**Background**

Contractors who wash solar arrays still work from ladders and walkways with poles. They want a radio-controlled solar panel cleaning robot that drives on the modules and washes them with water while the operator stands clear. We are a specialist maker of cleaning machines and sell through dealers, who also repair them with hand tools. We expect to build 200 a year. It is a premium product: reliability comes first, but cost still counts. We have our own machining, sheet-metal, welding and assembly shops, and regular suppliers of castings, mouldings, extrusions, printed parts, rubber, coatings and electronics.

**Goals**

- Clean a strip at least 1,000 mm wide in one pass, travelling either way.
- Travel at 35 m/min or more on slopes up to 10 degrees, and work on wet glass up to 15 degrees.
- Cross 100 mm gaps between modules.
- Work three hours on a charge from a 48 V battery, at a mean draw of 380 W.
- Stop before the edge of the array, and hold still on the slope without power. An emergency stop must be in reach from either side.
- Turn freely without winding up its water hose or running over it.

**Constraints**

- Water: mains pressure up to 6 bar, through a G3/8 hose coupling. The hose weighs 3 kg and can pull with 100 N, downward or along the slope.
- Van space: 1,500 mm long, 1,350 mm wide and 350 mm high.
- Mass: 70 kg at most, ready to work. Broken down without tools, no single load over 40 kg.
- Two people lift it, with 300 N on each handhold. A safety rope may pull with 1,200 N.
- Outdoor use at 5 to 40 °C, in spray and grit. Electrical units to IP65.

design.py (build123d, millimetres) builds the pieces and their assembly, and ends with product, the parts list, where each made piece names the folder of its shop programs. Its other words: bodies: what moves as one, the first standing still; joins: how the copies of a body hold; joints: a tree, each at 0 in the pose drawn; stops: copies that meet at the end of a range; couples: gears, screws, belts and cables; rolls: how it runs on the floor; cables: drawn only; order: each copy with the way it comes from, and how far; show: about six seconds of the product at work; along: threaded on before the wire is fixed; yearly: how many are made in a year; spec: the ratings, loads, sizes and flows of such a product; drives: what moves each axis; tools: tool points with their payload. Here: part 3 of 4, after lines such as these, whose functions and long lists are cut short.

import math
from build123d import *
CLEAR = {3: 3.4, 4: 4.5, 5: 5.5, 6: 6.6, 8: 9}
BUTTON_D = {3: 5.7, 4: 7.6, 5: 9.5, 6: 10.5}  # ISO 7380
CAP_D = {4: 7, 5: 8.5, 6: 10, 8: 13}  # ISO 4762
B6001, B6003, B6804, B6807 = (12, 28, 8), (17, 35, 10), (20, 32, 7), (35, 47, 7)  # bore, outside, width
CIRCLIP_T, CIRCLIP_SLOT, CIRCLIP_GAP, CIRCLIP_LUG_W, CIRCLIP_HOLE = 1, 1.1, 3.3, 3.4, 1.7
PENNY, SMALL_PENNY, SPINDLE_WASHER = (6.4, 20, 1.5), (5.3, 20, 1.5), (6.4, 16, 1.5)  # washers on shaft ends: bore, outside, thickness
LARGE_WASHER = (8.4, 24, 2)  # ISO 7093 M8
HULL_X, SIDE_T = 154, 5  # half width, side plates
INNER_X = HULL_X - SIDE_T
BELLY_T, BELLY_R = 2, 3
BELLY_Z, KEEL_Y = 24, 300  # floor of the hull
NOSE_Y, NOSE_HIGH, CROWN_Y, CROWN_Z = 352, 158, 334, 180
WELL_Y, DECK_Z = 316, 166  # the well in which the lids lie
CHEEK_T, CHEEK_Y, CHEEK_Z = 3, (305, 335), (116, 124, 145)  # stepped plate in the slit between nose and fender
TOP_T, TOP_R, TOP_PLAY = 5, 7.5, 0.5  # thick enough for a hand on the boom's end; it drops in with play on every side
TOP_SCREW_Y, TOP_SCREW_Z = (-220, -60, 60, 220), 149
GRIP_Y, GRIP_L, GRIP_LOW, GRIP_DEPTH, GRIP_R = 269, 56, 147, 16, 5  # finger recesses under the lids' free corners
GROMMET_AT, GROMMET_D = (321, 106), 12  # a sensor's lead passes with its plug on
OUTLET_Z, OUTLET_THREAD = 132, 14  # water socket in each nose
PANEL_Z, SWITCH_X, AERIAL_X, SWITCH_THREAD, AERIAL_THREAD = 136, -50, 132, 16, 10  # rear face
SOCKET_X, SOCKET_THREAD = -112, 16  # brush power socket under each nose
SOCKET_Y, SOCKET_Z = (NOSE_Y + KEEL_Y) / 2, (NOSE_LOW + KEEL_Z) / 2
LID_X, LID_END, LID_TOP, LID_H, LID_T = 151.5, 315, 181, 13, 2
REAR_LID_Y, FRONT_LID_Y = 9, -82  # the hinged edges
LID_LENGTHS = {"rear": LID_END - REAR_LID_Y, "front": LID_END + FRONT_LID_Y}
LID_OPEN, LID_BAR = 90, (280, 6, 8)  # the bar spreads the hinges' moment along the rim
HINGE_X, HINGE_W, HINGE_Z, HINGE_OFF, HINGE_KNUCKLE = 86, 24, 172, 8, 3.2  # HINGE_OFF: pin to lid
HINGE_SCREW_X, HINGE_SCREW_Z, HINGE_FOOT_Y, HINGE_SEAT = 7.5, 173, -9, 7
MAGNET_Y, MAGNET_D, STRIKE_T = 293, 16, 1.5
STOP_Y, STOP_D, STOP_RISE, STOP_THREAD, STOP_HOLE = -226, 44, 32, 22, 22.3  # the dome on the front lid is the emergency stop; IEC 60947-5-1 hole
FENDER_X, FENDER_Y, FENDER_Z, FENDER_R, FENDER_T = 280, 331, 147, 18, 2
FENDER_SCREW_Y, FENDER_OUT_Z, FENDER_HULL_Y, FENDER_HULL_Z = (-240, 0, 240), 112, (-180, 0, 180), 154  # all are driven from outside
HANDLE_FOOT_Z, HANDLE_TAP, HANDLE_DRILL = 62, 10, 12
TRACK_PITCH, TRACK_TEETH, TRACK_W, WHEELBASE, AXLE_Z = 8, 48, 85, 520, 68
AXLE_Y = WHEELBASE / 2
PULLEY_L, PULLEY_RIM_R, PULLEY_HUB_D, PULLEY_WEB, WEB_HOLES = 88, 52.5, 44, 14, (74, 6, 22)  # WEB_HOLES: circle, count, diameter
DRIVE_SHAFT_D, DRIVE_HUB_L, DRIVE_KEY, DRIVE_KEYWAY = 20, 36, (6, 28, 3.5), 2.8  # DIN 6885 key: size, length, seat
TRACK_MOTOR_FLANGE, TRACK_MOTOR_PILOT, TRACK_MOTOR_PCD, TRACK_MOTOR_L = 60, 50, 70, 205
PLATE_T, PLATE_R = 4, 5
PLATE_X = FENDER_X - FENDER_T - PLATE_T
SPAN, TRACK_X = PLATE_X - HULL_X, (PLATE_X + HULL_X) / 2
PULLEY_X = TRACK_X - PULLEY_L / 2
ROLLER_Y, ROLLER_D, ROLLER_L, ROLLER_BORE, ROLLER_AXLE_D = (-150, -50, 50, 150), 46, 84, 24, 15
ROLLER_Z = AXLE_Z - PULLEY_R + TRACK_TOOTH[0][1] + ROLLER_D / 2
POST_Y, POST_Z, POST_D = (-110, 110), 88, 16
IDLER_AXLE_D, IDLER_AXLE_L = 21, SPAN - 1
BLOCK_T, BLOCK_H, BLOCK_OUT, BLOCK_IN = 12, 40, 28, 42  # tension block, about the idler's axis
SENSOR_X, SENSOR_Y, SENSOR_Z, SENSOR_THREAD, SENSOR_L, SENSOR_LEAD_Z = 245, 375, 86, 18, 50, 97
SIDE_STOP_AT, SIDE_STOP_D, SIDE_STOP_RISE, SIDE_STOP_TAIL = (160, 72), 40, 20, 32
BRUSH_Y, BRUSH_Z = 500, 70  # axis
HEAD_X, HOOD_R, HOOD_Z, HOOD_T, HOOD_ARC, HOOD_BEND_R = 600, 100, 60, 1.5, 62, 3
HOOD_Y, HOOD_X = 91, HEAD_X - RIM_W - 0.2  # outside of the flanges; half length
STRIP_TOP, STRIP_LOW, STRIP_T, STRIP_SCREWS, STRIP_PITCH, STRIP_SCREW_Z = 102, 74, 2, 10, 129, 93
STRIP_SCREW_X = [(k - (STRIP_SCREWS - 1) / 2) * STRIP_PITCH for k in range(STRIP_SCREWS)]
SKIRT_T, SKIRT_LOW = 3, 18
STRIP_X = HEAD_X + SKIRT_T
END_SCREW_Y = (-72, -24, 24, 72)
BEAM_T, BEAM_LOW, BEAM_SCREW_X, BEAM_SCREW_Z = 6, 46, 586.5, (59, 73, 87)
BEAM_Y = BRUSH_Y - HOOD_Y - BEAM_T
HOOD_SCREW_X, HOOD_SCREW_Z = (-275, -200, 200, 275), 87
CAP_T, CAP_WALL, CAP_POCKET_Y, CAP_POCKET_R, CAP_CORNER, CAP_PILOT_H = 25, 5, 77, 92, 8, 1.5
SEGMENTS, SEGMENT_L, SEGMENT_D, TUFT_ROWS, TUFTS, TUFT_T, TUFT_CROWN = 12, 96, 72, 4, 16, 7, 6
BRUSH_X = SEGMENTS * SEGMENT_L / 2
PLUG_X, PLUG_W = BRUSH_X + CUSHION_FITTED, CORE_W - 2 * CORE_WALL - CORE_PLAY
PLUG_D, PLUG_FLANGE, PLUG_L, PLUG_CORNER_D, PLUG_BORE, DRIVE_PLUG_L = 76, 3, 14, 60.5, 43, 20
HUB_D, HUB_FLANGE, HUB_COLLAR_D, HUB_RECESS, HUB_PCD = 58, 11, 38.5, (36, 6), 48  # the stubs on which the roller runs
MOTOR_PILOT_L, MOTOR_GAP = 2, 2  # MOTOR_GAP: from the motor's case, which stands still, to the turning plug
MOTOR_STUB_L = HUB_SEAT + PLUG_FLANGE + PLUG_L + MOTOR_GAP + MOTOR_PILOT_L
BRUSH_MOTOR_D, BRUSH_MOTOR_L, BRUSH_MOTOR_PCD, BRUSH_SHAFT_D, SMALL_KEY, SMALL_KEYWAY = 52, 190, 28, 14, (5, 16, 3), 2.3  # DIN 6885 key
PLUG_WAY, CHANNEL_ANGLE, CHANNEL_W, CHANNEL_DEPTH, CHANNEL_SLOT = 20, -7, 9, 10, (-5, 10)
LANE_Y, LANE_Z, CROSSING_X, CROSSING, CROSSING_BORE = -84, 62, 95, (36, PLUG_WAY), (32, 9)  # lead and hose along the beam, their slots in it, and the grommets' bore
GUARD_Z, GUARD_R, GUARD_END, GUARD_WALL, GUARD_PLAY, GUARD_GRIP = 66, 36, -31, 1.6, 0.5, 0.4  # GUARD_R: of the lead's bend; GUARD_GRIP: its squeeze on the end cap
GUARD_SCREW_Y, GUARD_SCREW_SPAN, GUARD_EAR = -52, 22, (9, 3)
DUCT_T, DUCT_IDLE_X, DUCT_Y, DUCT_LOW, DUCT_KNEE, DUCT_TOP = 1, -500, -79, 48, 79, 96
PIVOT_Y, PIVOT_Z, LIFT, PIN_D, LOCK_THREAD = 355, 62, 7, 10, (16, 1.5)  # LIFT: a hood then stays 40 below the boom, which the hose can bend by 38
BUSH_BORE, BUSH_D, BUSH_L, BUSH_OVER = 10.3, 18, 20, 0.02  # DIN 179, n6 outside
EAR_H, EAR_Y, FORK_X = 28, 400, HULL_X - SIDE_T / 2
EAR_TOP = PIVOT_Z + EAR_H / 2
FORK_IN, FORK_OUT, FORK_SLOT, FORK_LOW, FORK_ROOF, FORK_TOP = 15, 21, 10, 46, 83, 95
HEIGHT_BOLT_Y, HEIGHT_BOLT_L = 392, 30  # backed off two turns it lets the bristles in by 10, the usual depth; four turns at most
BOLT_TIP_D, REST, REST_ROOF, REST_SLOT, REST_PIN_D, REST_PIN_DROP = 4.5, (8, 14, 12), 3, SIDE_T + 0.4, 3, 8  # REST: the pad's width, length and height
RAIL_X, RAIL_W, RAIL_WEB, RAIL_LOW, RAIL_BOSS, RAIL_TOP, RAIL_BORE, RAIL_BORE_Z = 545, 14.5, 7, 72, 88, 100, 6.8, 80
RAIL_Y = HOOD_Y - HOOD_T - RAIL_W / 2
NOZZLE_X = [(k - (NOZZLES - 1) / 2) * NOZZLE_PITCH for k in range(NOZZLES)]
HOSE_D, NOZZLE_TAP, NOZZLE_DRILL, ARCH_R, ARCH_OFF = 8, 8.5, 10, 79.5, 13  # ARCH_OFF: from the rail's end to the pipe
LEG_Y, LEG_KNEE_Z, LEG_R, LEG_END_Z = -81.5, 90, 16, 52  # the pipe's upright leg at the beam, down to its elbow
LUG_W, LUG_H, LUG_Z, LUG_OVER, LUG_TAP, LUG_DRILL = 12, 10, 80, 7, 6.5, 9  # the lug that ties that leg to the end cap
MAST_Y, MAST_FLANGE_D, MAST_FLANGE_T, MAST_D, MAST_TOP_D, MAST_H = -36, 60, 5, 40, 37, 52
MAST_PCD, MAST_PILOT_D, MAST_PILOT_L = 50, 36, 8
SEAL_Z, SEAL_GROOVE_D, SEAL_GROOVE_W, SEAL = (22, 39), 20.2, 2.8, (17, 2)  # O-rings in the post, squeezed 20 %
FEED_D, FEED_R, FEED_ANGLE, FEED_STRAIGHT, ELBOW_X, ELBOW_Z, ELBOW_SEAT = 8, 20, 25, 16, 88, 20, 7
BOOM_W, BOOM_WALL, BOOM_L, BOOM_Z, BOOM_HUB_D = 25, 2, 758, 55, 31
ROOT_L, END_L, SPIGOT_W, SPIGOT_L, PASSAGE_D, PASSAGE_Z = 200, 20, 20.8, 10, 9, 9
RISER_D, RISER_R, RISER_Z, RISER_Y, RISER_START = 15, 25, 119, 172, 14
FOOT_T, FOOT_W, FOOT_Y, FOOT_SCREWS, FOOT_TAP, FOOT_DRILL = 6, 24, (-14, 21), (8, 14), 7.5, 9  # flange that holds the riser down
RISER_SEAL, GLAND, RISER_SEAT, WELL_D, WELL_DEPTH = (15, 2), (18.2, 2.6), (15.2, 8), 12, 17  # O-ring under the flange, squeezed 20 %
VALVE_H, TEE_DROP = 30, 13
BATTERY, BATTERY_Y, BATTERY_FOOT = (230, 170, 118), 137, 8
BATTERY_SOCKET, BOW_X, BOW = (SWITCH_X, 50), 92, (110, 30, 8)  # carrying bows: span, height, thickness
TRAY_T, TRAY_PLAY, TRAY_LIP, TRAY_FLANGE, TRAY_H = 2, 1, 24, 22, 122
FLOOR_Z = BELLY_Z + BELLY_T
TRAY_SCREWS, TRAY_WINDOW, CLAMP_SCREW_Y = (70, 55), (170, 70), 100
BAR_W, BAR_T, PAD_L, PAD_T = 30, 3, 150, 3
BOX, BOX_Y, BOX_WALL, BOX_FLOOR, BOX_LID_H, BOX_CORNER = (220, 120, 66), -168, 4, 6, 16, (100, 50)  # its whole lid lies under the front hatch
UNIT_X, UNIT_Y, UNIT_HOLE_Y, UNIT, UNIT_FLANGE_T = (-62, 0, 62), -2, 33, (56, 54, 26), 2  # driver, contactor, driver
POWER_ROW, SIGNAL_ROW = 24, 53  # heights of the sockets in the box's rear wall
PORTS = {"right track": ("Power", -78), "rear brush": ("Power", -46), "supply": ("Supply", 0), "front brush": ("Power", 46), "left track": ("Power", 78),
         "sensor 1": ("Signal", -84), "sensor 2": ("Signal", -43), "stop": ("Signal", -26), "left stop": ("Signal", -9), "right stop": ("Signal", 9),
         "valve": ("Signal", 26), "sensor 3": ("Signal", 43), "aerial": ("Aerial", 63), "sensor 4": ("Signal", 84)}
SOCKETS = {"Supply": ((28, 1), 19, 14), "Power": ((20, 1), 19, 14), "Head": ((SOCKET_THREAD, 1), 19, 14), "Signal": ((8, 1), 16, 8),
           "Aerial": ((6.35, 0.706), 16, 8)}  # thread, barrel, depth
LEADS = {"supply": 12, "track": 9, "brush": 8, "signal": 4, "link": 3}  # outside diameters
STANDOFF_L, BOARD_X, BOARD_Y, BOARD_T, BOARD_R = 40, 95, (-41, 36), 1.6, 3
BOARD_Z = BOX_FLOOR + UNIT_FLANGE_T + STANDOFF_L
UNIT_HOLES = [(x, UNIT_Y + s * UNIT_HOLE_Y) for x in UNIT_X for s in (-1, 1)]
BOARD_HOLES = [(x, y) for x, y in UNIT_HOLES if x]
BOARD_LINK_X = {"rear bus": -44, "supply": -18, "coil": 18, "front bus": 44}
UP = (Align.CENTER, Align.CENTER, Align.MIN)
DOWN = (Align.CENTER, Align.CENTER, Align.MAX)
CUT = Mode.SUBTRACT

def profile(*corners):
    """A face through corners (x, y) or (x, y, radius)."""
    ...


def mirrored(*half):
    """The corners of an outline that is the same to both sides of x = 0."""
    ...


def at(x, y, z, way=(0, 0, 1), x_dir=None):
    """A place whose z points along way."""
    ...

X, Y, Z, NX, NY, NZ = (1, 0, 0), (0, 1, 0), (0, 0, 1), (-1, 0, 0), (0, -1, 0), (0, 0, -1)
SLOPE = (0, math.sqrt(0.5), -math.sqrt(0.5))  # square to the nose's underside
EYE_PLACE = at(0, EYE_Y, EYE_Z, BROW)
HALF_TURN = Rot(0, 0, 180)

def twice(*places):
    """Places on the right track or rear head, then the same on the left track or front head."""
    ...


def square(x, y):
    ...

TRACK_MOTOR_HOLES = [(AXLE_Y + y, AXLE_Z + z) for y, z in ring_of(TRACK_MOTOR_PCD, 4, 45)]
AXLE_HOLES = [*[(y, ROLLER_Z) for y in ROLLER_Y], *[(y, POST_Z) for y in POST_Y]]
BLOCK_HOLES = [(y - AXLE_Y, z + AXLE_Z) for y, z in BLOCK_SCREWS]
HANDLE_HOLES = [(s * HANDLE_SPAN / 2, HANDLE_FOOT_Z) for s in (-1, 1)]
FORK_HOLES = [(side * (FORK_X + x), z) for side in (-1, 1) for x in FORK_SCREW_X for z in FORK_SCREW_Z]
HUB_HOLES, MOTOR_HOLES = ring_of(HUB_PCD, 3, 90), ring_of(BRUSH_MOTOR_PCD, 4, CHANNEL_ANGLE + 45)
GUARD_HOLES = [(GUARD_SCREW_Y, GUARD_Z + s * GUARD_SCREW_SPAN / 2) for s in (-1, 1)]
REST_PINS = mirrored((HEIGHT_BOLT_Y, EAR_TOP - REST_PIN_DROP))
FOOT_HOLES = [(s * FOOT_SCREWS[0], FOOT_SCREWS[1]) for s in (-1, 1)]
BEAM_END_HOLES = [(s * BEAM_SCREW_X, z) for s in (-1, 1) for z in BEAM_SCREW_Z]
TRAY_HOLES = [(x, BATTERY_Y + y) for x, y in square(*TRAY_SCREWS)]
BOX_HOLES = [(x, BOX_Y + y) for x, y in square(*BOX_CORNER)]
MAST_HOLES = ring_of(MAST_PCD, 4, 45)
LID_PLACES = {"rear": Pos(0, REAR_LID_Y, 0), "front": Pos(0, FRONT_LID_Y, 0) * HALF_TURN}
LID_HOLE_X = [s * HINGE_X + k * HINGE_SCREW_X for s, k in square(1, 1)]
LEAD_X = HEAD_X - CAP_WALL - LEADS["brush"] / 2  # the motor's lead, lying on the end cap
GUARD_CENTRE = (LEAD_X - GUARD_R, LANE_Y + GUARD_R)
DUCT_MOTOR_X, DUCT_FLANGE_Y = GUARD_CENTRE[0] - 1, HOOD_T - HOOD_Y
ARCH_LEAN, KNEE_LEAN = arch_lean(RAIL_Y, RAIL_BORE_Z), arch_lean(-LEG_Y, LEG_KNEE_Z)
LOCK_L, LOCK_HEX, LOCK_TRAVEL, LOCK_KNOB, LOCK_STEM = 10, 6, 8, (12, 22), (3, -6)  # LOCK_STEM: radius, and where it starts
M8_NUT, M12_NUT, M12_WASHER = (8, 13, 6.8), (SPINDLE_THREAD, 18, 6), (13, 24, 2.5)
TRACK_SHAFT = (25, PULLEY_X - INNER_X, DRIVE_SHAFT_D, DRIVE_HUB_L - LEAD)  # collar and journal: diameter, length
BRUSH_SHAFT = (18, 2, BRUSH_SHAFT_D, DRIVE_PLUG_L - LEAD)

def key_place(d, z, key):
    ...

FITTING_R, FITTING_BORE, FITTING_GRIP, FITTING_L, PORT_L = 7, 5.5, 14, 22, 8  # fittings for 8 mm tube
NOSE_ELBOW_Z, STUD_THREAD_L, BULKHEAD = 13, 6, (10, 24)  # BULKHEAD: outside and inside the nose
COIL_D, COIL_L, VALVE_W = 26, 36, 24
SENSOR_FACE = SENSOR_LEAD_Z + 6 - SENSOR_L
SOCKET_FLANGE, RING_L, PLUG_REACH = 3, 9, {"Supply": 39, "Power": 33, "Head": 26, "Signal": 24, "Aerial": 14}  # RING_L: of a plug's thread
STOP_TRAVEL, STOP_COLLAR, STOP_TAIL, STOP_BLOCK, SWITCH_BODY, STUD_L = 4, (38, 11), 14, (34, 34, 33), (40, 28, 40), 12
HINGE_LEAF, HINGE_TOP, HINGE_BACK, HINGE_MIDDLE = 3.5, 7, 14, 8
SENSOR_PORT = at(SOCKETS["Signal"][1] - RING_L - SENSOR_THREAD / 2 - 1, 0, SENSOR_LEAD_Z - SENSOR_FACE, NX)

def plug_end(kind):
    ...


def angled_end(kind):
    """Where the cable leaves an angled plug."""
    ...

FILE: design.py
def make_hinge_foot():
    """About the pin. The leaf lands on its top when the lid stands open."""
    low = DECK_Z - HINGE_Z
    with BuildPart() as foot:
        with BuildSketch(Plane.YZ):
            add(profile((-HINGE_BACK, low), (0, low), (0, 0), (-HINGE_LEAF, 0), (-HINGE_LEAF, HINGE_LEAF), (-HINGE_BACK, HINGE_LEAF, 2)))
            Circle(HINGE_KNUCKLE)
        extrude(amount=HINGE_W / 2, both=True)
        Box(HINGE_MIDDLE + 0.2, 2 * HINGE_LEAF + 2, 2 * HINGE_LEAF + 2, mode=CUT)
        Cylinder(1.5, HINGE_W, rotation=(0, 90, 0))
        with Locations(*[(s * HINGE_SCREW_X, HINGE_FOOT_Y, HINGE_LEAF) for s in (-1, 1)]):
            CounterBoreHole(CLEAR[3] / 2, BUTTON_D[3] / 2 + 0.2, HINGE_LEAF - low - HINGE_SEAT)
    return foot.part


def make_hinge_leaf():
    with BuildPart() as leaf:
        with BuildSketch(Plane.YZ):
            add(profile((HINGE_LEAF, -3), (HINGE_OFF, -3), (HINGE_OFF, HINGE_TOP), (HINGE_LEAF, HINGE_TOP)))
        extrude(amount=HINGE_W / 2, both=True)
        with BuildSketch(Plane.YZ):
            Circle(HINGE_KNUCKLE)
            Rectangle(HINGE_OFF, 5, align=(Align.MIN, Align.CENTER))
            Circle(1.5, mode=CUT)
        extrude(amount=HINGE_MIDDLE / 2, both=True)
        with Locations(*[at(s * HINGE_SCREW_X, HINGE_OFF, HINGE_SCREW_Z - HINGE_Z, Y) for s in (-1, 1)]):
            Cylinder(3 / 2, HINGE_OFF - HINGE_LEAF, align=DOWN, mode=CUT)
    return leaf.part


def make_battery():
    with BuildPart() as pack:
        with Locations((0, 0, BATTERY_FOOT)):
            Box(*BATTERY[:2], BATTERY[2] - BATTERY_FOOT, align=UP)
        fillet(pack.edges().filter_by(Axis.Z), 8)
        with Locations(*square(BATTERY[0] / 2 - 18, BATTERY[1] / 2 - 18)):
            Cylinder(10, BATTERY_FOOT, align=UP)
        span, height, rod = BOW
        for x in (-BOW_X, BOW_X):
            with BuildSketch(Plane((x, 0, BATTERY[2]), x_dir=Y, z_dir=X)):
                add(profile(*mirrored((span / 2 + rod, 0), (span / 2 + rod, height, 2 * rod))))
                add(profile(*mirrored((span / 2, 0), (span / 2, height - rod, rod))), mode=CUT)
            extrude(amount=rod, both=True)
        with Locations((*BATTERY_SOCKET, BATTERY[2])):
            Cylinder(SOCKETS["Supply"][0][0] / 2, RING_L + 1, align=UP)
    return pack.part


PORT_PLACES = {name: at(x, BOX[1] / 2 - BOX_WALL, POWER_ROW if kind in ("Supply", "Power") else SIGNAL_ROW, Y) for name, (kind, x) in PORTS.items()}
BOX_TAP, BOX_BOSS_R = 12, 7


def box_shell(height, floor):
    with BuildPart() as shell:
        with BuildSketch():
            RectangleRounded(*BOX[:2], 8)
        extrude(amount=height)
        with BuildSketch(Plane.XY.offset(floor)):
            Rectangle(BOX[0] - 2 * BOX_WALL, BOX[1] - 2 * BOX_WALL)
            with Locations(*square(*BOX_CORNER)):
                RectangleRounded(2 * BOX_BOSS_R + 1, 2 * BOX_BOSS_R + 1, 3, mode=CUT)
        extrude(amount=height, mode=CUT)
    return shell.part


def make_box():
    with BuildPart() as box:
        add(box_shell(BOX[2], BOX_FLOOR))
        with Locations(*square(*BOX_CORNER)):
            Cylinder(5 / 2, BOX_TAP, align=UP, mode=CUT)
            with Locations((0, 0, BOX[2])):
                Cylinder(4 / 2, BOX_TAP, align=DOWN, mode=CUT)
        with Locations(*[(x, y, BOX_FLOOR) for x, y in UNIT_HOLES]):
            Cylinder(3 / 2, BOX_FLOOR - 1, align=DOWN, mode=CUT)
        for name, (kind, _) in PORTS.items():
            with Locations(PORT_PLACES[name]):
                Cylinder(SOCKETS[kind][0][0] / 2 + 0.1, BOX_WALL, align=UP, mode=CUT)
    return box.part


def make_box_lid():
    """Lying on its back."""
    with BuildPart() as cover:
        add(box_shell(BOX_LID_H, 3))
        with Locations(*[at(x, y, 0, NZ) for x, y in square(*BOX_CORNER)]):
            CounterBoreHole(CLEAR[4] / 2, CAP_D[4] / 2 + 0.5, BOX_LID_H - BOX_TAP + 1)
    return cover.part


def make_power_unit(ribs):
    """A potted driver, or the contactor, on a flanged base."""
    with BuildPart() as unit:
        Box(UNIT[0], 2 * (UNIT_HOLE_Y + 5), UNIT_FLANGE_T, align=UP)
        Box(*UNIT, align=UP)
        with Locations((0, 0, UNIT[2])), GridLocations(UNIT[0] / (ribs + 1), 0, ribs, 1):
            Box(3, UNIT[1], 2, align=DOWN, mode=CUT)
        with Locations((0, UNIT_HOLE_Y), (0, -UNIT_HOLE_Y)):
            Cylinder(CLEAR[3] / 2, UNIT_FLANGE_T, align=UP, mode=CUT)
    return unit.part


# ---------------------------------------------------------------- Where each piece sits, and how it gets there
PLACES, BODIES, JOINS, JOINTS, STOPS, COUPLES, DRIVES = {}, {"chassis": []}, [], [], [], [], []
SCREW_KINDS = {"Button": "ISO7380", "Countersunk": "ISO10642", "Cap": "ISO4762"}
BEARINGS = {B6001: "6001", B6003: "6003", B6804: "6804", B6807: "6807"}
# The controller reads the slope from the board's accelerometer, and holds the speed to 41 m/min up to 10 degrees, 30 up to 15 and 20 up to 20. A stop then
# takes under 150 of the sensors' 375 at a friction of 0.7, and 190 at 0.45. On a steeper slope, or without a reading, it stops the tracks and flashes the lamp
# It turns the brushes against each other, both sweeping outward, so that their drags on the glass largely cancel
# At an edge it stops them with the tracks, since the one behind would push the robot on with up to 88 N
TRACK_DRIVE = {"rated": 16, "peak": 32, "speed": 640, "brake": True}  # 0.64 N m at 3000 rpm, 28:1, 90 %; 41 m/min
BRUSH_DRIVE = {"rated": 6.2, "peak": 12, "speed": 1500, "brake": False}  # 0.57 N m at 3000 rpm, 12:1, 90 %; 250 rpm


class Kit:
    """A sub-assembly: it places copies in its own frame and notes the steps that bring them in."""

    def __init__(self, frame=Location(), body="chassis"):
        self.frame, self.body, self.steps = frame, body, []

    def aside(self, body=None):
        return Kit(self.frame, body or self.body)

    def point(self, *xyz):
        return [round(v, 3) for v in (self.frame * Pos(*xyz)).position]

    def way(self, xyz):
        return [round(a - b, 3) for a, b in zip(self.point(*xyz), self.point(0, 0, 0))]

    def place(self, name, place, body=None):
        PLACES.setdefault(name, []).append(self.frame * place)
        copy = f"{name}-{len(PLACES[name])}"
        BODIES.setdefault(body or self.body, []).append(copy)
        return copy

    def step(self, copies, way=None, travel=0, **how):
        self.steps.append({"put": copies, **({"from": self.way(way), "travel": travel} if way else {}), **how})
        return copies

    def put(self, name, place, way=None, travel=0, body=None, **how):
        return self.step([self.place(name, place, body)], way, travel, **how)[0]

    def put_all(self, name, places, travel, body=None):
        """Each copy comes in along its own z axis; a negative travel is from below."""
        copies, ways = [self.place(name, p, body) for p in places], [tuple(round(v, 3) for v in Plane(p).z_dir * math.copysign(1, travel)) for p in places]
        for way in dict.fromkeys(ways):
            self.step([c for c, w in zip(copies, ways) if w == way], way, abs(travel))
        return copies

    def screws(self, kind, d, length, places, body=None):
        return self.put_all(f"{kind} screw M{d}x{length}", places, length + 2, body)

    def clinch(self, sheet, d, places):
        join(sheet, self.put_all(f"Clinch nut M{d}", places, 5), "press")  # the sheet flows into the nut's undercut

    def bearing(self, size, place, way, inner_body, outer_body, travel=40):
        rings = [self.place(f"Bearing {BEARINGS[size]} {ring} ring", place, body) for ring, body in (("inner", inner_body), ("outer", outer_body))]
        return self.step(rings, way, travel)

    def take(self, name, kit, way=None, travel=0, **how):
        self.steps.append({"group": name, "steps": kit.steps})
        self.step(["@" + name], way, travel, **how)

    def joint(self, name, on, point, axis, kind="hinge", **more):
        JOINTS.append({"name": name, "type": kind, "on": on, "moves": name, "at": self.point(*point), "axis": list(axis), **more})


def join(one, others, how):
    JOINS.extend([other, one, how] for other in ([others] if isinstance(others, str) else others))


def seated(bearings, shaft, housing):
    for inner, outer in bearings:
        join(shaft, inner, "press")
        join(housing, outer, "press")


def wheel_set(kit, name, wheel, axle, size, y, z, length, axle_length):
    """A roller or idler on its two bearings and its fixed axle."""
    near = TRACK_X - length / 2
    copy = kit.put(wheel, at(near, y, z, X), body=name)
    first = kit.bearing(size, at(near, y, z, X), NX, "chassis", name)
    shaft = kit.put(axle, at(TRACK_X - axle_length / 2, y, z, X), X, axle_length)
    second = kit.bearing(size, at(near + length - size[2], y, z, X), X, "chassis", name)
    seated([first, second], shaft, copy)
    clip_x = length / 2 + CIRCLIP_SLOT - CIRCLIP_T
    join(shaft, kit.put_all(f"Circlip {size[0]}", [at(TRACK_X + s * clip_x, y, z, (s, 0, 0)) for s in (-1, 1)], (axle_length - length) / 2 + 2), "snap")
    kit.joint(name, "chassis", (TRACK_X, y, z), X)
    return copy


def fit_axles(kit, side):
    """What is screwed to a hull side from inside."""
    kit.put("Tension block", at(HULL_X, -AXLE_Y, AXLE_Z, X), X, 20)
    kit.screws("Button", 6, 16, [at(INNER_X, y, z, NX) for y, z in BLOCK_HOLES])
    kit.put_all("Plate post", [at(HULL_X, y, POST_Z, X) for y in POST_Y], 20)
    rollers = {}
    for k, y in enumerate(ROLLER_Y):
        roller, name = kit.aside(), f"{side} roller {k + 1}"
        rollers[name] = wheel_set(roller, name, "Roller", "Roller axle", B6001, y, ROLLER_Z, ROLLER_L, SPAN)
        kit.take(name + " set", roller, X, 20)
    kit.screws("Button", 6, 16, [at(INNER_X, y, z, NX) for y, z in AXLE_HOLES])
    return rollers

def fit_track(kit, side, rollers):
    track, axis = f"{side} track", at(INNER_X, AXLE_Y, AXLE_Z, X)
    unit = kit.aside()
    motor = unit.step([unit.place("Track motor", axis), unit.place("Track motor output", axis, track)])
    unit.put("Key 6x6x28", axis * key_place(DRIVE_SHAFT_D, TRACK_SHAFT[1] + TRACK_SHAFT[3] / 2, DRIVE_KEY), Y, 10, track)
    kit.take(f"{side} gearmotor", unit, path=[kit.way((-TRACK_MOTOR_FLANGE, 0, 0)), [0, 0, CROWN_Z]])
    kit.screws("Button", 5, 12, [at(HULL_X, y, z, X) for y, z in TRACK_MOTOR_HOLES])
    pulley = kit.put("Drive pulley", axis * Pos(0, 0, TRACK_SHAFT[1]), X, 50, track)
    hub = axis * Pos(0, 0, TRACK_SHAFT[1] + DRIVE_HUB_L)
    kit.put("Large washer M8", hub, X, 60, track)
    kit.put("Cap screw M8x20", hub * Pos(0, 0, LARGE_WASHER[2]), X, 80, track)
    outer_seat = at(PULLEY_X + PULLEY_L - B6003[2], AXLE_Y, AXLE_Z, X)
    support = kit.aside()  # the bearing goes on the stub first, then into the pulley by its outer ring, against a fork behind the pulley
    stub = support.put("Pulley stub", outer_seat)
    seated([support.bearing(B6003, outer_seat, NX, "chassis", track)], stub, pulley)
    kit.take(f"{side} stub set", support, X, 20)
    wheel = kit.aside()
    idler = wheel_set(wheel, f"{side} idler", "Idler", "Idler axle", B6003, -AXLE_Y, AXLE_Z, PULLEY_L, IDLER_AXLE_L)
    kit.take(f"{side} idler set", wheel, X, 30)
    belt = kit.put("Track belt", at(TRACK_X, -AXLE_Y, AXLE_Z, X), in_place="wound")  # endless, it is slid on from the side with the idler fully in
    plate = kit.aside()
    plate.clinch(plate.put("Track plate", at(PLATE_X, 0, 0, X)), 5, [at(PLATE_X, y, FENDER_OUT_Z, NX) for y in FENDER_SCREW_Y])
    plate.put("Tension block", at(PLATE_X - BLOCK_T, -AXLE_Y, AXLE_Z, X), NX, 20)
    plate.screws("Button", 6, 16, [at(PLATE_X + PLATE_T, y, z, X) for y, z in BLOCK_HOLES])
    plate.put("Handle", Pos(PLATE_X + PLATE_T, 0, HANDLE_FOOT_Z), X, 20)
    plate.screws("Button", 6, 12, [at(PLATE_X, y, z, NX) for y, z in HANDLE_HOLES])
    for end, y in (("ahead", -SENSOR_Y), ("behind", SENSOR_Y)):
        sensor = plate.aside()
        sensor.put("Edge sensor", Pos(SENSOR_X, y, SENSOR_FACE))
        sensor.put("Panel nut M18", Pos(SENSOR_X, y, SENSOR_Z), NZ, SENSOR_L)
        plate.take(f"{side} sensor {end}", sensor, Z, SENSOR_L)
        plate.put("Panel nut M18", at(SENSOR_X, y, SENSOR_Z - PLATE_T, NZ), NZ, SENSOR_L)
    stop, name = at(PLATE_X + PLATE_T, *SIDE_STOP_AT, X), f"{side} stop button"  # its lead's plug passes the hull side's grommet hole
    button = plate.step([plate.place("Side stop", stop), plate.place("Side stop head", stop, name)], X, SIDE_STOP_TAIL + 2)
    plate.put("Panel nut M22", behind(stop, PLATE_T), NX, SIDE_STOP_TAIL)
    kit.joint(name, "chassis", (PLATE_X + PLATE_T, *SIDE_STOP_AT), kit.way(NX), "slide", range=[0, STOP_TRAVEL], holds_by=button)
    kit.take(f"{side} plate set", plate, X, 60)
    kit.screws("Button", 6, 16, [at(PLATE_X + PLATE_T, y, z, X) for y, z in AXLE_HOLES])
    kit.put("Penny washer M6", at(PLATE_X + PLATE_T, AXLE_Y, AXLE_Z, X), X, 10)
    kit.screws("Button", 6, 16, [at(PLATE_X + PLATE_T + PENNY[2], AXLE_Y, AXLE_Z, X)])
    kit.put_all("Signal plug", [Pos(SENSOR_X, y, SENSOR_FACE) * SENSOR_PORT for y in (-SENSOR_Y, SENSOR_Y)], 12)
    # These two screws draw the idler along its slots, 5 out and 20 in; drawn with the belt tight and no joint
    kit.screws("Cap", 6, 50, [at(TRACK_X + s * (SPAN - BLOCK_T) / 2, -AXLE_Y - BLOCK_OUT, AXLE_Z, NY) for s in (-1, 1)])
    kit.joint(track, "chassis", (TRACK_X, AXLE_Y, AXLE_Z), X)
    DRIVES.append({"joint": track, "by": motor, **TRACK_DRIVE})
    for name, copy in {f"{side} idler": idler, **rollers}.items():
        COUPLES.append({"follows": name, "drive": track, "between": [copy, pulley], "belt": belt})


def fit_fender(kit, side):
    fender = kit.aside()
    join(fender.put("Fender top", Location()), fender.put("Fender band", Location(), NZ, 50), "weld")
    kit.take(f"{side} fender", fender, Z, 90)
    kit.screws("Button", 4, 6, [at(HULL_X + FENDER_T, y, FENDER_HULL_Z, X) for y in FENDER_HULL_Y])
    kit.screws("Button", 5, 8, [at(FENDER_X, y, FENDER_OUT_Z, X) for y in FENDER_SCREW_Y])


WATER_PORT = at(0, NOSE_Y, OUTLET_Z, Y)
POWER_PORT = at(SOCKET_X, SOCKET_Y, SOCKET_Z, SLOPE) * Pos(0, 0, -BELLY_T)
NOSE_ELBOW_PLACE = at(0, NOSE_Y + BULKHEAD[0], OUTLET_Z, Y, NZ)


def behind(panel, thickness=BELLY_T):
    """The back of a panel at that place, looking inward."""
    return panel * at(0, 0, -thickness, NZ)


def from_inside(kit):
    """The way down into the hull and on under a nose."""
    return [kit.way((0, -70, 0)), [0, 0, 80]]


def fit_ports(kit):
    """Water and power for one brush head."""
    kit.put_all("Bulkhead union", [WATER_PORT], 30)
    kit.put("Panel nut M14", behind(WATER_PORT), path=from_inside(kit))
    kit.put_all("Nose elbow", [NOSE_ELBOW_PLACE], 10)
    kit.put_all("Head socket", [POWER_PORT], -25)
    kit.put_all("Panel nut M16", [POWER_PORT * Pos(0, 0, BELLY_T)], 25)


def fit_rear_panel(kit):
    switch, aerial = (at(x, NOSE_Y, PANEL_Z, Y) for x in (SWITCH_X, AERIAL_X))
    join("Belly-1", kit.put("Eye plate", behind(EYE_PLACE), path=[[0, 0, -30], *from_inside(kit)]), "glue")
    kit.put_all("Rope eye", [EYE_PLACE], 20)
    breaker = kit.step([kit.place("Main switch", switch), kit.place("Main switch button", switch, "main switch")], path=from_inside(kit))
    kit.put_all("Panel nut M16", [switch], 25)
    kit.put_all("Aerial", [aerial], 20)
    kit.put("Panel nut M10", behind(aerial), path=from_inside(kit))
    kit.joint("main switch", "chassis", (SWITCH_X, NOSE_Y, PANEL_Z), NY, "slide", range=[0, STOP_TRAVEL], holds_by=breaker)


BOX_PLACE, BATTERY_PLACE = Pos(0, BOX_Y, FLOOR_Z), Pos(0, BATTERY_Y, FLOOR_Z)
BATTERY_PORT = BATTERY_PLACE * Pos(*BATTERY_SOCKET, TRAY_T + BATTERY[2] + RING_L + 1 - SOCKETS["Supply"][1]) * Rot(0, 0, 90)


def nut_name(d):
    return f"Panel nut M{d}" if d == int(d) else "Aerial nut"


def fit_electrics(kit):
    box = Kit(BOX_PLACE)
    box.put("Control box", Location())
    for name, (kind, _) in PORTS.items():
        box.put(f"{kind} socket", PORT_PLACES[name], path=[[0, -25, 0], [0, 0, BOX[2]]])
        box.put_all(nut_name(SOCKETS[kind][0][0]), [PORT_PLACES[name] * Pos(0, 0, BOX_WALL)], 20)
    for name, x in zip(("Motor driver", "Contactor", "Motor driver"), UNIT_X):
        box.put(name, Pos(x, UNIT_Y, BOX_FLOOR), Z, BOX[2])
    box.screws("Button", 3, 6, [Pos(x, y, BOX_FLOOR + UNIT_FLANGE_T) for x, y in UNIT_HOLES if (x, y) not in BOARD_HOLES])
    box.put_all("Standoff", [Pos(x, y, BOX_FLOOR + UNIT_FLANGE_T) for x, y in BOARD_HOLES], BOX[2])
    box.put("Control board", Pos(0, 0, BOARD_Z), Z, 30)
    box.screws("Button", 3, 6, [Pos(x, y, BOARD_Z + BOARD_T) for x, y in BOARD_HOLES])
    box.put("Control box lid", at(0, 0, BOX[2] + BOX_LID_H, NZ), Z, 20)
    box.screws("Cap", 4, 20, [Pos(x, y, BOX[2] + BOX_TAP - 1) for x, y in square(*BOX_CORNER)])
    kit.take("control unit", box, Z, CROWN_Z)
    kit.screws("Button", 5, 12, [at(x, y, BELLY_Z, NZ) for x, y in BOX_HOLES])
    tray = Kit(BATTERY_PLACE)
    tray.clinch(tray.put("Battery tray", Location()), 5,
                [*[Pos(x, y, TRAY_T) for x, y in square(*TRAY_SCREWS)], *[at(0, s * CLAMP_SCREW_Y, TRAY_H - TRAY_T, NZ) for s in (-1, 1)]])
    kit.take("battery holder", tray, Z, CROWN_Z)
    kit.screws("Button", 5, 8, [at(x, y, BELLY_Z, NZ) for x, y in TRAY_HOLES])


def fit_plugs(kit):
    """Every lead comes with its plug on; the box stays shut."""
    for name, (kind, _) in PORTS.items():
        kit.put_all(f"{kind} plug", [BOX_PLACE * PORT_PLACES[name]], 12)


def fit_battery(kit):
    kit.put("Battery", BATTERY_PLACE * Pos(0, 0, TRAY_T), Z, CROWN_Z)
    bar, bar_place = kit.aside(), BATTERY_PLACE * Pos(0, 0, TRAY_H)
    join(bar.put("Battery bar", bar_place), bar.put("Battery pad", bar_place * Pos(0, 0, -PAD_T), NZ, 10), "glue")
    kit.take("battery clamp", bar, Z, 40)
    kit.put_all("Thumb screw", [bar_place * Pos(0, s * CLAMP_SCREW_Y, BAR_T) for s in (-1, 1)], 40)
    kit.put_all("Battery plug", [BATTERY_PORT], 40)


MAST_PLACE = Pos(0, MAST_Y, DECK_Z)
VALVE_PLACE = MAST_PLACE * Pos(ELBOW_X, 0, -TOP_T)


def fit_deck(kit):
    """The top plate with the swivel above it and the valve below."""
    post = Kit(MAST_PLACE)
    housing = post.put("Swivel post", Location())
    feed = post.put("Feed pipe", Location(), X, 15)
    join(housing, feed, "solder")
    for z in SEAL_Z:
        post.put("O-ring", Pos(0, 0, z), in_place="opened")  # folded into the bore, it springs open into its groove
    # The upper bearing goes on the spindle first, then into the post by its outer ring; the lower one follows under a sleeve that bears on both rings
    spindle, travel = post.aside("swivel"), MAST_H + MAST_PILOT_L + 10
    shaft = spindle.put("Swivel spindle", Location())
    upper = spindle.bearing(B6804, Pos(0, 0, MAST_H - B6804[2]), NZ, "swivel", "chassis", travel)
    post.take("spindle set", spindle, Z, travel)
    seated([upper, post.bearing(B6001, Pos(0, 0, -MAST_PILOT_L), NZ, "swivel", "chassis")], shaft, housing)
    post.put("Spindle washer", at(0, 0, -MAST_PILOT_L, NZ), NZ, 10, "swivel")
    post.screws("Button", 6, 16, [at(0, 0, -MAST_PILOT_L - SPINDLE_WASHER[2], NZ)], "swivel")
    join(feed, post.put("Deck elbow", Pos(ELBOW_X, 0, 0), X, 25), "crimp")  # the fitting's nut swages its cutting ring on the pipe
    deck = kit.aside()
    plate = deck.put("Top plate", Location())
    deck.clinch(plate, 5, [MAST_PLACE * at(x, y, -TOP_T, NZ) for x, y in MAST_HOLES])
    deck.take("swivel", post, Z, 30)
    deck.screws("Button", 5, 12, [MAST_PLACE * Pos(x, y, MAST_FLANGE_T) for x, y in MAST_HOLES])
    deck.put("Water valve", VALVE_PLACE, NZ, 25)
    deck.put("Tee", VALVE_PLACE * at(0, 0, -VALVE_H, NZ), NZ, 15)
    deck.put_all("Lid magnet", [Pos(0, s * MAGNET_Y, DECK_Z) for s in (-1, 1)], 10)
    deck.screws("Button", 4, 10, [at(0, s * MAGNET_Y, DECK_Z - TOP_T, NZ) for s in (-1, 1)])
    for end, place in LID_PLACES.items():
        join(plate, deck.put(f"{end.title()} gasket", place * Pos(0, 0, DECK_Z), Z, 20), "glue")
    kit.take("deck", deck, Z, 80)
    kit.screws("Countersunk", 4, 10, twice(*[at(HULL_X, y, TOP_SCREW_Z, X) for y in TOP_SCREW_Y]))


def fit_lid(kit, end):
    name, under = f"{end} lid", LID_TOP - LID_T
    pan, pins = Kit(LID_PLACES[end], name), [Pos(s * HINGE_X, -HINGE_OFF, HINGE_Z) for s in (-1, 1)]
    sheet = pan.put(f"{end.title()} lid", Location())
    join(sheet, pan.put("Magnet strike", at(0, LID_LENGTHS[end] - LID_END + MAGNET_Y, under, NZ), NZ, 20), "glue")
    join(sheet, pan.put("Lid bar", Pos(0, LID_T + LID_BAR[1] / 2, HINGE_SCREW_Z), NZ, 20), "glue")
    if end == "front":
        stop = Pos(0, FRONT_LID_Y - STOP_Y, LID_TOP)
        button = pan.step([pan.place("Emergency stop", stop), pan.place("Emergency stop head", stop, "stop button")], Z, 20)
        pan.put("Panel nut M22", behind(stop, LID_T), NZ, 20)
        pan.put("Stop contact block", stop, NZ, 20)
    hinges = [pan.step([pan.place("Hinge foot", pin, "chassis"), pan.place("Hinge leaf", pin)], NY, 10) for pin in pins]
    pan.screws("Button", 3, 12, [at(x, LID_T + LID_BAR[1], HINGE_SCREW_Z, Y) for x in LID_HOLE_X])
    kit.take(f"{name} with hinges", pan, Z, 60)
    kit.screws("Button", 3, 12, [pan.frame * pin * Pos(s * HINGE_SCREW_X, HINGE_FOOT_Y, DECK_Z - HINGE_Z + HINGE_SEAT) for pin in pins for s in (-1, 1)])
    pan.joint(name, "chassis", (0, -HINGE_OFF, HINGE_Z), pan.way(X), range=[0, LID_OPEN], holds_by=hinges[0], **({"after": {"swivel": 90}} if end == "rear" else {}))
    STOPS.append({"joint": name, "at": LID_OPEN, "between": hinges[0]})
    if end == "front":
        kit.joint("stop button", name, (0, STOP_Y, LID_TOP), NZ, "slide", range=[0, STOP_TRAVEL], holds_by=button)


BOOM_MID_Z = BOOM_Z + BOOM_W / 2
HOSE_PORT = at(0, BOOM_L, BOOM_MID_Z, Y)


def fit_boom(kit):
    boom, riser, top = Kit(MAST_PLACE, "swivel"), Kit(MAST_PLACE, "swivel"), BOOM_Z + BOOM_W
    root = boom.put("Boom root", Pos(0, 0, BOOM_Z))
    tube = boom.put("Boom tube", at(0, ROOT_L, BOOM_MID_Z, Y), Y, 20)
    join(tube, [root, boom.put("Boom end", Pos(0, BOOM_L - END_L, BOOM_MID_Z), Y, 20)], "weld")
    boom.put_all("Hose plug", [HOSE_PORT], 15)
    kit.take("boom", boom, Z, 60)
    kit.put("Washer M12", MAST_PLACE * Pos(0, 0, top), Z, 40, "swivel")
    kit.put("Thin nut M12", MAST_PLACE * Pos(0, 0, top + M12_WASHER[2]), Z, 40, "swivel")
    foot = Pos(0, RISER_Y, top)
    pipe_copy = riser.put("Riser pipe", Location())
    join(pipe_copy, riser.put("Riser flange", foot, NZ, 20), "solder")
    riser.put("Riser O-ring", foot * Pos(0, 0, -GLAND[1] / 2), NZ, 10)
    join(riser.put("Mast elbow", Pos(0, 0, RISER_Z), NY, 25), [pipe_copy, "Swivel spindle-1"], "crimp")  # its nuts swage cutting rings on pipe and stem
    kit.take("riser", riser, Z, 25)
    kit.screws("Button", 4, 12, [MAST_PLACE * foot * Pos(x, y, FOOT_T) for x, y in FOOT_HOLES], "swivel")
    kit.joint("swivel", "chassis", (0, MAST_Y, DECK_Z + MAST_H), Z)


RAIL_PLACE = Pos(0, BRUSH_Y + RAIL_Y, RAIL_BORE_Z)
ARCH_PLACE = Pos(-RAIL_X - ARCH_OFF, BRUSH_Y, 0)
HOSE_END, LUG_PLACE = ARCH_PLACE * Pos(0, LEG_Y, LEG_END_Z), ARCH_PLACE * Pos(0, LEG_Y, LUG_Z)


def on_brush(x, side):
    """A place on the brush's axis that looks toward the end at that side."""
    return at(x, BRUSH_Y, BRUSH_Z, (side, 0, 0), (0, side, 0))


MOTOR_STUB_PLACE = on_brush(HEAD_X - CAP_WALL, -1)


def roller_end(kit, brush, side, stub):
    """A plug, its bearing and the stub on which that runs."""
    out = (side, 0, 0)
    plug = kit.put("Idle plug", on_brush(side * PLUG_X, side), body=brush)
    bearing = kit.bearing(B6807, on_brush(side * (PLUG_X + PLUG_FLANGE), -side), out, kit.body, brush)
    seated([bearing], kit.put(stub, on_brush(side * (HEAD_X - CAP_WALL), -side), out, 40), plug)


def fit_cap(kit, side):
    cap = at(side * HEAD_X, BRUSH_Y, 0, (-side, 0, 0), (0, -side, 0))
    kit.put("End cap", cap, (side, 0, 0), 40)
    kit.screws("Countersunk", 5, 16, [cap * at(y, BRUSH_Z + z, 0, NZ) for y, z in HUB_HOLES])


def brush_drive(kit, brush):
    """The gear motor on its stub and end cap, with the plug that it turns. Its lead goes through the stub ahead of it."""
    roller_end(kit, brush, 1, "Motor stub")
    unit, face = kit.aside(), MOTOR_STUB_PLACE * Pos(0, 0, MOTOR_STUB_L - MOTOR_PILOT_L + BRUSH_MOTOR_L)
    motor = unit.step([unit.place("Brush motor", face), unit.place("Brush motor output", face, brush)])
    unit.put("Key 5x5x16", face * key_place(BRUSH_SHAFT_D, BRUSH_SHAFT[1] + BRUSH_SHAFT[3] / 2, SMALL_KEY), NY, 10, brush)
    hub = face * Pos(0, 0, BRUSH_SHAFT[1] + DRIVE_PLUG_L)
    unit.put("Drive plug", hub * Pos(0, 0, -DRIVE_PLUG_L) * Rot(180, 0, 0), NX, 30, brush)
    unit.put("Penny washer M5", hub, NX, 10, brush)
    unit.screws("Button", 5, 12, [hub * Pos(0, 0, SMALL_PENNY[2])], brush)
    kit.take(f"{brush} gearmotor", unit, NX, 20)
    kit.screws("Cap", 4, 35, [MOTOR_STUB_PLACE * at(x, y, HUB_RECESS[1], NZ) for x, y in MOTOR_HOLES])
    fit_cap(kit, 1)
    kit.put("Lead guard", Pos(0, BRUSH_Y, 0), path=[kit.way((-2, 0, 0)), [0, 0, -50]])
    kit.screws("Button", 3, 8, [at(HEAD_X - CAP_WALL - GUARD_EAR[1], BRUSH_Y + y, z, NX) for y, z in GUARD_HOLES])
    kit.joint(brush, kit.body, (PLUG_X, BRUSH_Y, BRUSH_Z), X)
    DRIVES.append({"joint": brush, "by": motor, **BRUSH_DRIVE})


def brush_roller(kit, brush):
    """Bristle segments on the core, the drive in one end and a plain bearing stub in the other, between the two end caps."""
    kit.put("Brush core", on_brush(0, 1), body=brush)
    for k in range(SEGMENTS):
        kit.put("Bristle segment", on_brush(k * SEGMENT_L - BRUSH_X, 1), X, (SEGMENTS - k) * SEGMENT_L + 10, brush)
    kit.put_all("Cushion ring", [on_brush(s * BRUSH_X, s) for s in (-1, 1)], 15, brush)
    drive, idle = kit.aside(), kit.aside()
    brush_drive(drive, brush)
    kit.take(f"{brush} drive", drive, X, BRUSH_MOTOR_L + 60)
    roller_end(idle, brush, -1, "Idle stub")
    kit.take(f"{brush} idle end", idle, NX, 30)
    fit_cap(kit, -1)


def strip_screws(kit, xs):
    kit.screws("Button", 3, 12, [at(x, BRUSH_Y + HOOD_Y + SKIRT_T + STRIP_T, STRIP_SCREW_Z, Y) for x in xs])


def spray_hood(kit, end):
    """The hood with its skirt, spray rail and cross pipe."""
    kit.put("Hood", Pos(0, BRUSH_Y, 0))
    rail, lean = kit.aside(), (0, math.sin(ARCH_LEAN), math.cos(ARCH_LEAN))
    rail.put("Spray rail", RAIL_PLACE)
    rail.put_all("Rail plug", [RAIL_PLACE * at(RAIL_X, 0, 0, X)], 12)
    rail.put_all("Fan nozzle", [RAIL_PLACE * at(x, 0, RAIL_LOW - RAIL_BORE_Z, NZ) for x in NOZZLE_X], 10)
    inlet = rail.put("Rail fitting", RAIL_PLACE * at(-RAIL_X, 0, 0, NX, Z), NX, 10)
    arch_pipe = rail.put("Cross pipe", ARCH_PLACE, (0, -lean[1], lean[2]), 20)
    join(arch_pipe, rail.put("Pipe lug", LUG_PLACE, NZ, 30), "solder")
    join(arch_pipe, [inlet, rail.put("Pipe elbow", HOSE_END, NZ, 20)], "crimp")  # the nuts swage cutting rings on the pipe
    kit.take(f"{end} spray bar", rail, NZ, 110)
    kit.put("Skirt", at(0, BRUSH_Y + HOOD_Y + SKIRT_T, 0, NY), Y, 20)
    kit.put("Clamp strip", at(0, BRUSH_Y + HOOD_Y + SKIRT_T + STRIP_T, 0, NY), Y, 20)
    strip_screws(kit, STRIP_SCREW_X[1:-1])


def fit_head(kit, end, hull_side, pad):
    name, inner_face = f"{end} head", BEAM_Y + BEAM_T
    head = kit.aside(name)
    beam = head.put("Head beam", at(0, inner_face, 0, NY))
    forks = [head.put(fork, Pos(s * FORK_X, PIVOT_Y, PIVOT_Z), NY, 20) for s, fork in ((-1, "Opposite fork"), (1, "Fork"))]
    head.screws("Countersunk", 5, 16, [at(x, inner_face, z, Y) for x, z in FORK_HOLES])
    bolts = []
    for s in (-1, 1):
        adjuster = head.aside()
        bolts.append(adjuster.put("Height bolt", Pos(s * FORK_X, HEIGHT_BOLT_Y, EAR_TOP + HEIGHT_BOLT_L)))
        adjuster.put("Nut M8", Pos(s * FORK_X, HEIGHT_BOLT_Y, FORK_TOP), NZ, HEIGHT_BOLT_L)
        head.take(f"{end} adjuster {len(bolts)}", adjuster, Z, HEIGHT_BOLT_L)
    roller, hood = head.aside(), head.aside()
    brush_roller(roller, f"{end} brush")
    head.take(f"{end} roller", roller, Y, 40)
    head.screws("Countersunk", 4, 16, [at(x, BEAM_Y, z, NY) for x, z in BEAM_END_HOLES])
    spray_hood(hood, end)
    head.take(f"{end} hood", hood, Z, 150)
    strip_screws(head, (STRIP_SCREW_X[0], STRIP_SCREW_X[-1]))
    head.screws("Countersunk", 4, 30, [at(-HEAD_X, BRUSH_Y + LEG_Y, LUG_Z, NX)])
    # Lead and hose are passed out through the bare slots; the slit grommets go round them, and the duct over them
    join(beam, head.put_all("Slot grommet", [at(x, inner_face, z, NY) for x, z in mirrored((CROSSING_X, LANE_Z))], 15), "snap")
    duct = head.aside()
    duct.clinch(duct.put("Lane duct", Pos(0, BRUSH_Y, 0)), 4, [at(x, BRUSH_Y + DUCT_FLANGE_Y + DUCT_T, HOOD_SCREW_Z, Y) for x in HOOD_SCREW_X])
    head.take(f"{end} duct", duct, path=[head.way((0, 7, 0)), [0, 0, -STRIP_TOP]])
    head.screws("Button", 4, 12, [at(x, BEAM_Y, HOOD_SCREW_Z, NY) for x in HOOD_SCREW_X])
    for s in (-1, 1):
        out = (s, 0, 0)
        head.put("End skirt", at(s * HEAD_X, BRUSH_Y, 0, out, (0, s, 0)), out, 20)
        head.put("End strip", at(s * STRIP_X, BRUSH_Y, 0, out, (0, s, 0)), out, 20)
        head.screws("Button", 3, 10, [at(s * (STRIP_X + STRIP_T), BRUSH_Y + y, STRIP_SCREW_Z, out) for y in END_SCREW_Y])
    kit.take(name + " unit", head, Y, 80)
    kit.put_all("Head plug", [POWER_PORT], 12)  # it arrives with the head, on the motor's lead
    for s in (-1, 1):  # each pin is parked pulled back while the head is slid on or off; drawn locked and with no joint
        pin = at(s * (FORK_X + FORK_OUT), PIVOT_Y, PIVOT_Z, (s, 0, 0))
        kit.step([kit.place("Lock pin body", pin, name), kit.place("Lock pin", pin, name)], (s, 0, 0), LOCK_L + LOCK_TRAVEL + 2)
    # The head lies on its height bolts and rides up over frames and clamps. At work the bolts are backed off and locked 4 degrees (8 at most)
    # lower, and the bristles bend on the glass; drawn with the tips just at the glass, and the range from there
    kit.joint(name, "chassis", (0, PIVOT_Y, PIVOT_Z), kit.way(X), range=[0, LIFT], holds_by="load")
    STOPS.extend({"joint": name, "at": angle, "between": pair} for angle, pair in ((0, [bolts[1], pad]), (LIFT, [forks[1], hull_side])))


def build():
    """The whole robot, in the order of the shop."""
    robot, turned_round = Kit(), Kit(HALF_TURN)
    turned_round.steps = robot.steps
    halves = {"right": robot, "left": turned_round}
    belly = robot.put("Belly", Location())
    sides = [kit.put("Hull side", at(INNER_X, 0, 0, X), X, 20) for kit in halves.values()]
    join(belly, sides, "weld")
    for kit, side in zip(halves.values(), sides):
        join(side, [kit.put("Nose cheek", place, X, 10) for place in (at(HULL_X, 0, 0, X), at(HULL_X + CHEEK_T, 0, 0, NX, NY))], "weld")
    pads = []
    for kit, side in zip(halves.values(), sides):
        join(side, kit.put_all("Pivot bush", [at(FORK_X - BUSH_L / 2, s * PIVOT_Y, PIVOT_Z, X) for s in (-1, 1)], 20), "press")
        join(side, kit.put_all("Grommet", [at(INNER_X, y, z, X) for y, z in (*mirrored(GROMMET_AT), SIDE_STOP_AT)], 15), "snap")
        pads.append(kit.put_all("Stop pad", [Pos(FORK_X, y, EAR_TOP) for y, _ in REST_PINS], 15))
        for pad, pin in zip(pads[-1], kit.put_all("Spring pin", [at(FORK_X - REST[0] / 2, y, z, X) for y, z in REST_PINS], 10)):
            join(pin, [side, pad], "press")
    rollers = {side: fit_axles(kit, side) for side, kit in halves.items()}
    for side, kit in halves.items():
        fit_track(kit, side, rollers[side])
    fit_rear_panel(robot)
    for kit, side in zip(halves.values(), sides):
        fit_ports(kit)
        join(side, kit.put_all("Grip cup", [at(INNER_X, s * GRIP_Y, 0, NX, NY) for s in (-1, 1)], 10), "glue")
    for fit in (fit_electrics, fit_plugs, fit_deck, fit_battery):
        fit(robot)
    for side, kit in halves.items():
        fit_fender(kit, side)
    for end in LID_PLACES:
        fit_lid(robot, end)
    fit_boom(robot)
    fit_head(robot, "rear", sides[0], pads[0][0])
    fit_head(turned_round, "front", sides[1], pads[1][0])
    return robot.steps


ORDER = build()


# ---------------------------------------------------------------- Leads and hoses
BEND = 3.1  # radius in diameters
HOSE_X, STOP_LANE_X, SENSOR_LANE_X, POWER_LANE_X, FAR_X = 126, 128, 132, 135, 140  # lanes between the battery or box and a hull side
UNIT_FACE, BOARD_EDGE = [BOX_Y + UNIT_Y + s * UNIT[1] / 2 for s in (-1, 1)], [BOX_Y + y for y in BOARD_Y]
POWER_Z, SIGNAL_Z, TEE_Z = FLOOR_Z + POWER_ROW, FLOOR_Z + SIGNAL_ROW, DECK_Z - TOP_T - VALVE_H - TEE_DROP


def spot(place, *xyz):
    return tuple((place * Pos(*xyz)).position)


def cable(d, *corners):
    """Through corners (x, y, z), or (x, y, z, body) off the chassis, each rounded."""
    points, through = [Vector(c[:3]) for c in corners], []
    ways = [(b - a).normalized() for a, b in zip(points, points[1:])]
    for corner, point, a, b in zip(corners, points, [ways[0], *ways], [*ways, ways[-1]]):
        reach = BEND * d * math.tan(math.radians(a.get_angle(b)) / 2)
        for end, way in ((point - a * reach, a), (point + b * reach, b))[:2 if reach > 0.1 else 1]:
            through.append([(*corner[3:], "chassis")[0], [round(v, 2) for v in end], [round(v, 3) for v in way]])
    return {"d": d, "finish": "black rubber", "through": through}


def round_about(s, *corners):
    """For s = -1, the same corners on the half that is turned round."""
    return [(s * x, s * y, z, *body) for x, y, z, *body in corners]


def lead(port, gauge, turn_y, *corners):
    """From its plug on the box, straight back to turn_y and on through the corners."""
    x, y, z = spot(BOX_PLACE * PORT_PLACES[port], 0, 0, plug_end(PORTS[port][0]))
    return cable(LEADS[gauge], (x, y, z), (x, turn_y, z), *corners)


def pigtail(port):
    """In the box, from the back of a socket to the unit or board behind it."""
    kind = PORTS[port][0]
    x, y, z = spot(BOX_PLACE * PORT_PLACES[port], 0, 0, -SOCKETS[kind][2])
    gauge = {"Supply": "supply", "Power": "brush"}.get(kind, "link")
    return cable(LEADS[gauge], (x, y, z), (x, BOARD_EDGE[1] if gauge == "link" else UNIT_FACE[1], z))


def sensor_lead(port, turn_y, i, j):
    (y, z), plug_x = GROMMET_AT, SENSOR_X + spot(SENSOR_PORT, 0, 0, plug_end("Signal"))[0]
    way_out = ((SENSOR_LANE_X, y, z), (HULL_X + 17, y, z), (HULL_X + 29, SENSOR_Y, SENSOR_LEAD_Z), (plug_x, SENSOR_Y, SENSOR_LEAD_Z))
    return lead(port, "signal", turn_y, (i * SENSOR_LANE_X, turn_y, z), *[(i * x, j * y, z) for x, y, z in way_out])

def side_stop_lead(s, port, turn_y):
    """To the back of a side stop, in a taut straight from the grommet that grips it."""
    y, z = SIDE_STOP_AT
    return lead(port, "signal", turn_y, (s * STOP_LANE_X, turn_y, z), *round_about(s, (STOP_LANE_X, y, z), (PLATE_X + PLATE_T - SIDE_STOP_TAIL, y, z)))


def crossing(side, head):
    """Slantwise through a slot in the beam, at the pivot's height, and along the duct."""
    lane_y, outside = BRUSH_Y + LANE_Y, NOSE_Y + BULKHEAD[0] + NOSE_ELBOW_Z
    return [(side * (CROSSING_X + y - BEAM_Y - BEAM_T / 2), y, LANE_Z, head) for y in (outside, lane_y)] + [(side * (-DUCT_IDLE_X - 70), lane_y, LANE_Z, head)]


def drive_leads(s, track, brush, head):
    """To the track motor; to the socket under the nose; and from its plug, in a slack bight, through duct and guard to the brush motor."""
    def in_channel(r, depth):
        return (*spot(MOTOR_STUB_PLACE * Rot(0, 0, CHANNEL_ANGLE), r, 0, depth), head)

    depth, end, cut = SOCKETS["Head"][2], plug_end("Head"), GUARD_R * math.tan(math.radians(45 / 2))
    in_guard = [(x, BRUSH_Y + y, GUARD_Z, head) for x, y in ((-DUCT_IDLE_X, LANE_Y), (GUARD_CENTRE[0] + cut, LANE_Y), (LEAD_X, GUARD_CENTRE[1] - cut), (LEAD_X, GUARD_END))]
    return [lead(track, "track", -30, (-s * POWER_LANE_X, -30, POWER_Z), *round_about(s, (-POWER_LANE_X, AXLE_Y, AXLE_Z), (INNER_X - TRACK_MOTOR_L, AXLE_Y, AXLE_Z))),
            lead(brush, "brush", 0, (-s * FAR_X, 0, 85), *round_about(s, (-FAR_X, 180, 85), (SOCKET_X, 262, 110), spot(POWER_PORT, 0, 0, -depth - 26), spot(POWER_PORT, 0, 0, -depth))),
            cable(LEADS["brush"], *round_about(s, spot(POWER_PORT, 0, 0, end), spot(POWER_PORT, 0, 0, end + 26), (-20, 370, 42), (30, 345, 50, head), *crossing(1, head),
                                               *in_guard, in_channel(CHANNEL_SLOT[0], CHANNEL_DEPTH - 2.2), in_channel(CHANNEL_SLOT[0], MOTOR_STUB_L)))]


def hoses(s, head, *first):
    """From the tee to the union in the nose, and from its elbow down and through the beam to the cross pipe."""
    inside = round_about(s, (0, 280, OUTLET_Z), spot(WATER_PORT, 0, 0, FITTING_GRIP - BULKHEAD[1]))
    return [cable(HOSE_D, (ELBOW_X, MAST_Y + s * ELBOW_SEAT, TEE_Z), *first, *inside),
            cable(HOSE_D, *round_about(s, *[spot(NOSE_ELBOW_PLACE, u, 0, NOSE_ELBOW_Z) for u in (ELBOW_SEAT, OUTLET_Z - LANE_Z)], *crossing(-1, head),
                                       (DUCT_IDLE_X + 5, BRUSH_Y + LANE_Y, LEG_END_Z + 3, head), *[(*spot(HOSE_END, u, 0, 0), head) for u in (FITTING_L + 15, ELBOW_SEAT)]))]


def box_link(d, x0, z0, y0, x1, z1):
    back = UNIT_FACE[0] - 22
    return cable(d, (x0, y0, z0), (x0, back, z0), (x1, back, z1), (x1, UNIT_FACE[0], z1))


SWITCH_BACK, BATTERY_LEAD = NOSE_Y - BELLY_T - SWITCH_BODY[2], angled_end("Supply")
STOP_LEAD_Z = LID_TOP - STOP_TAIL - STOP_BLOCK[2] / 2
CABLES = [
    cable(LEADS["supply"], spot(BATTERY_PORT, *BATTERY_LEAD), spot(BATTERY_PORT, BATTERY_LEAD[0] + 20, *BATTERY_LEAD[1:]), (SWITCH_X + 10, 285, PANEL_Z), (SWITCH_X + 10, SWITCH_BACK, PANEL_Z)),
    lead("supply", "supply", -12, (-POWER_LANE_X, -12, 125), (-POWER_LANE_X, 268, 135), (SWITCH_X - 10, 268, PANEL_Z), (SWITCH_X - 10, SWITCH_BACK, PANEL_Z)),
    *[pigtail(port) for port in PORTS],
    *[box_link(5, s * 14, POWER_Z - 9, UNIT_FACE[0], s * 50, POWER_Z - 9) for s in (-1, 1)],
    *[box_link(LEADS["link"], x, SIGNAL_Z, BOARD_EDGE[0], x, POWER_Z + 2) for x in BOARD_LINK_X.values()],
    *drive_leads(1, "right track", "rear brush", "rear head"), *drive_leads(-1, "left track", "front brush", "front head"),
    sensor_lead("sensor 1", -57, -1, -1), sensor_lead("sensor 2", -44, -1, 1), sensor_lead("sensor 3", -10, 1, 1), sensor_lead("sensor 4", -57, 1, -1),
    lead("stop", "signal", -57, (PORTS["stop"][1], -57, 122), (-90, -57, 122), (-90, -200, 122), (-50, -200, 140), (-50, -115, 168, "front lid"),
         (0, -115, 168, "front lid"), (0, -170, STOP_LEAD_Z, "front lid"), (0, STOP_Y + STOP_BLOCK[1] / 2, STOP_LEAD_Z, "front lid")),
    side_stop_lead(1, "right stop", 20), side_stop_lead(-1, "left stop", -34),
    lead("valve", "signal", MAST_Y, (PORTS["valve"][1], MAST_Y, DECK_Z - TOP_T - VALVE_H / 2), spot(VALVE_PLACE, -VALVE_W / 2 - COIL_L, 0, -VALVE_H / 2)),
    lead("aerial", "signal", -25, (FAR_X, -25, 115), (FAR_X, 40, PANEL_Z), (FAR_X, 280, PANEL_Z), (AERIAL_X, 310, PANEL_Z), (AERIAL_X, NOSE_Y - STUD_L, PANEL_Z)),
    *hoses(1, "rear head", (ELBOW_X, 2, TEE_Z), (HOSE_X, 38, OUTLET_Z), (HOSE_X, 280, OUTLET_Z)),
    *hoses(-1, "front head", (ELBOW_X, -74, TEE_Z), (HOSE_X, -110, OUTLET_Z), (HOSE_X, -280, OUTLET_Z)),
]

# ---------------------------------------------------------------- Parts list
SHEET, BAR, PROFILE, FREE_CUTTING, STAINLESS = "aluminium 5052-H32", "aluminium 6061-T6", "aluminium 6063-T6", "stainless steel 303", "stainless steel 304"
BLACK, GREY, BRIGHT, STEEL = "#1b1b1d paint", "#33353b paint", "aluminium", "stainless steel"
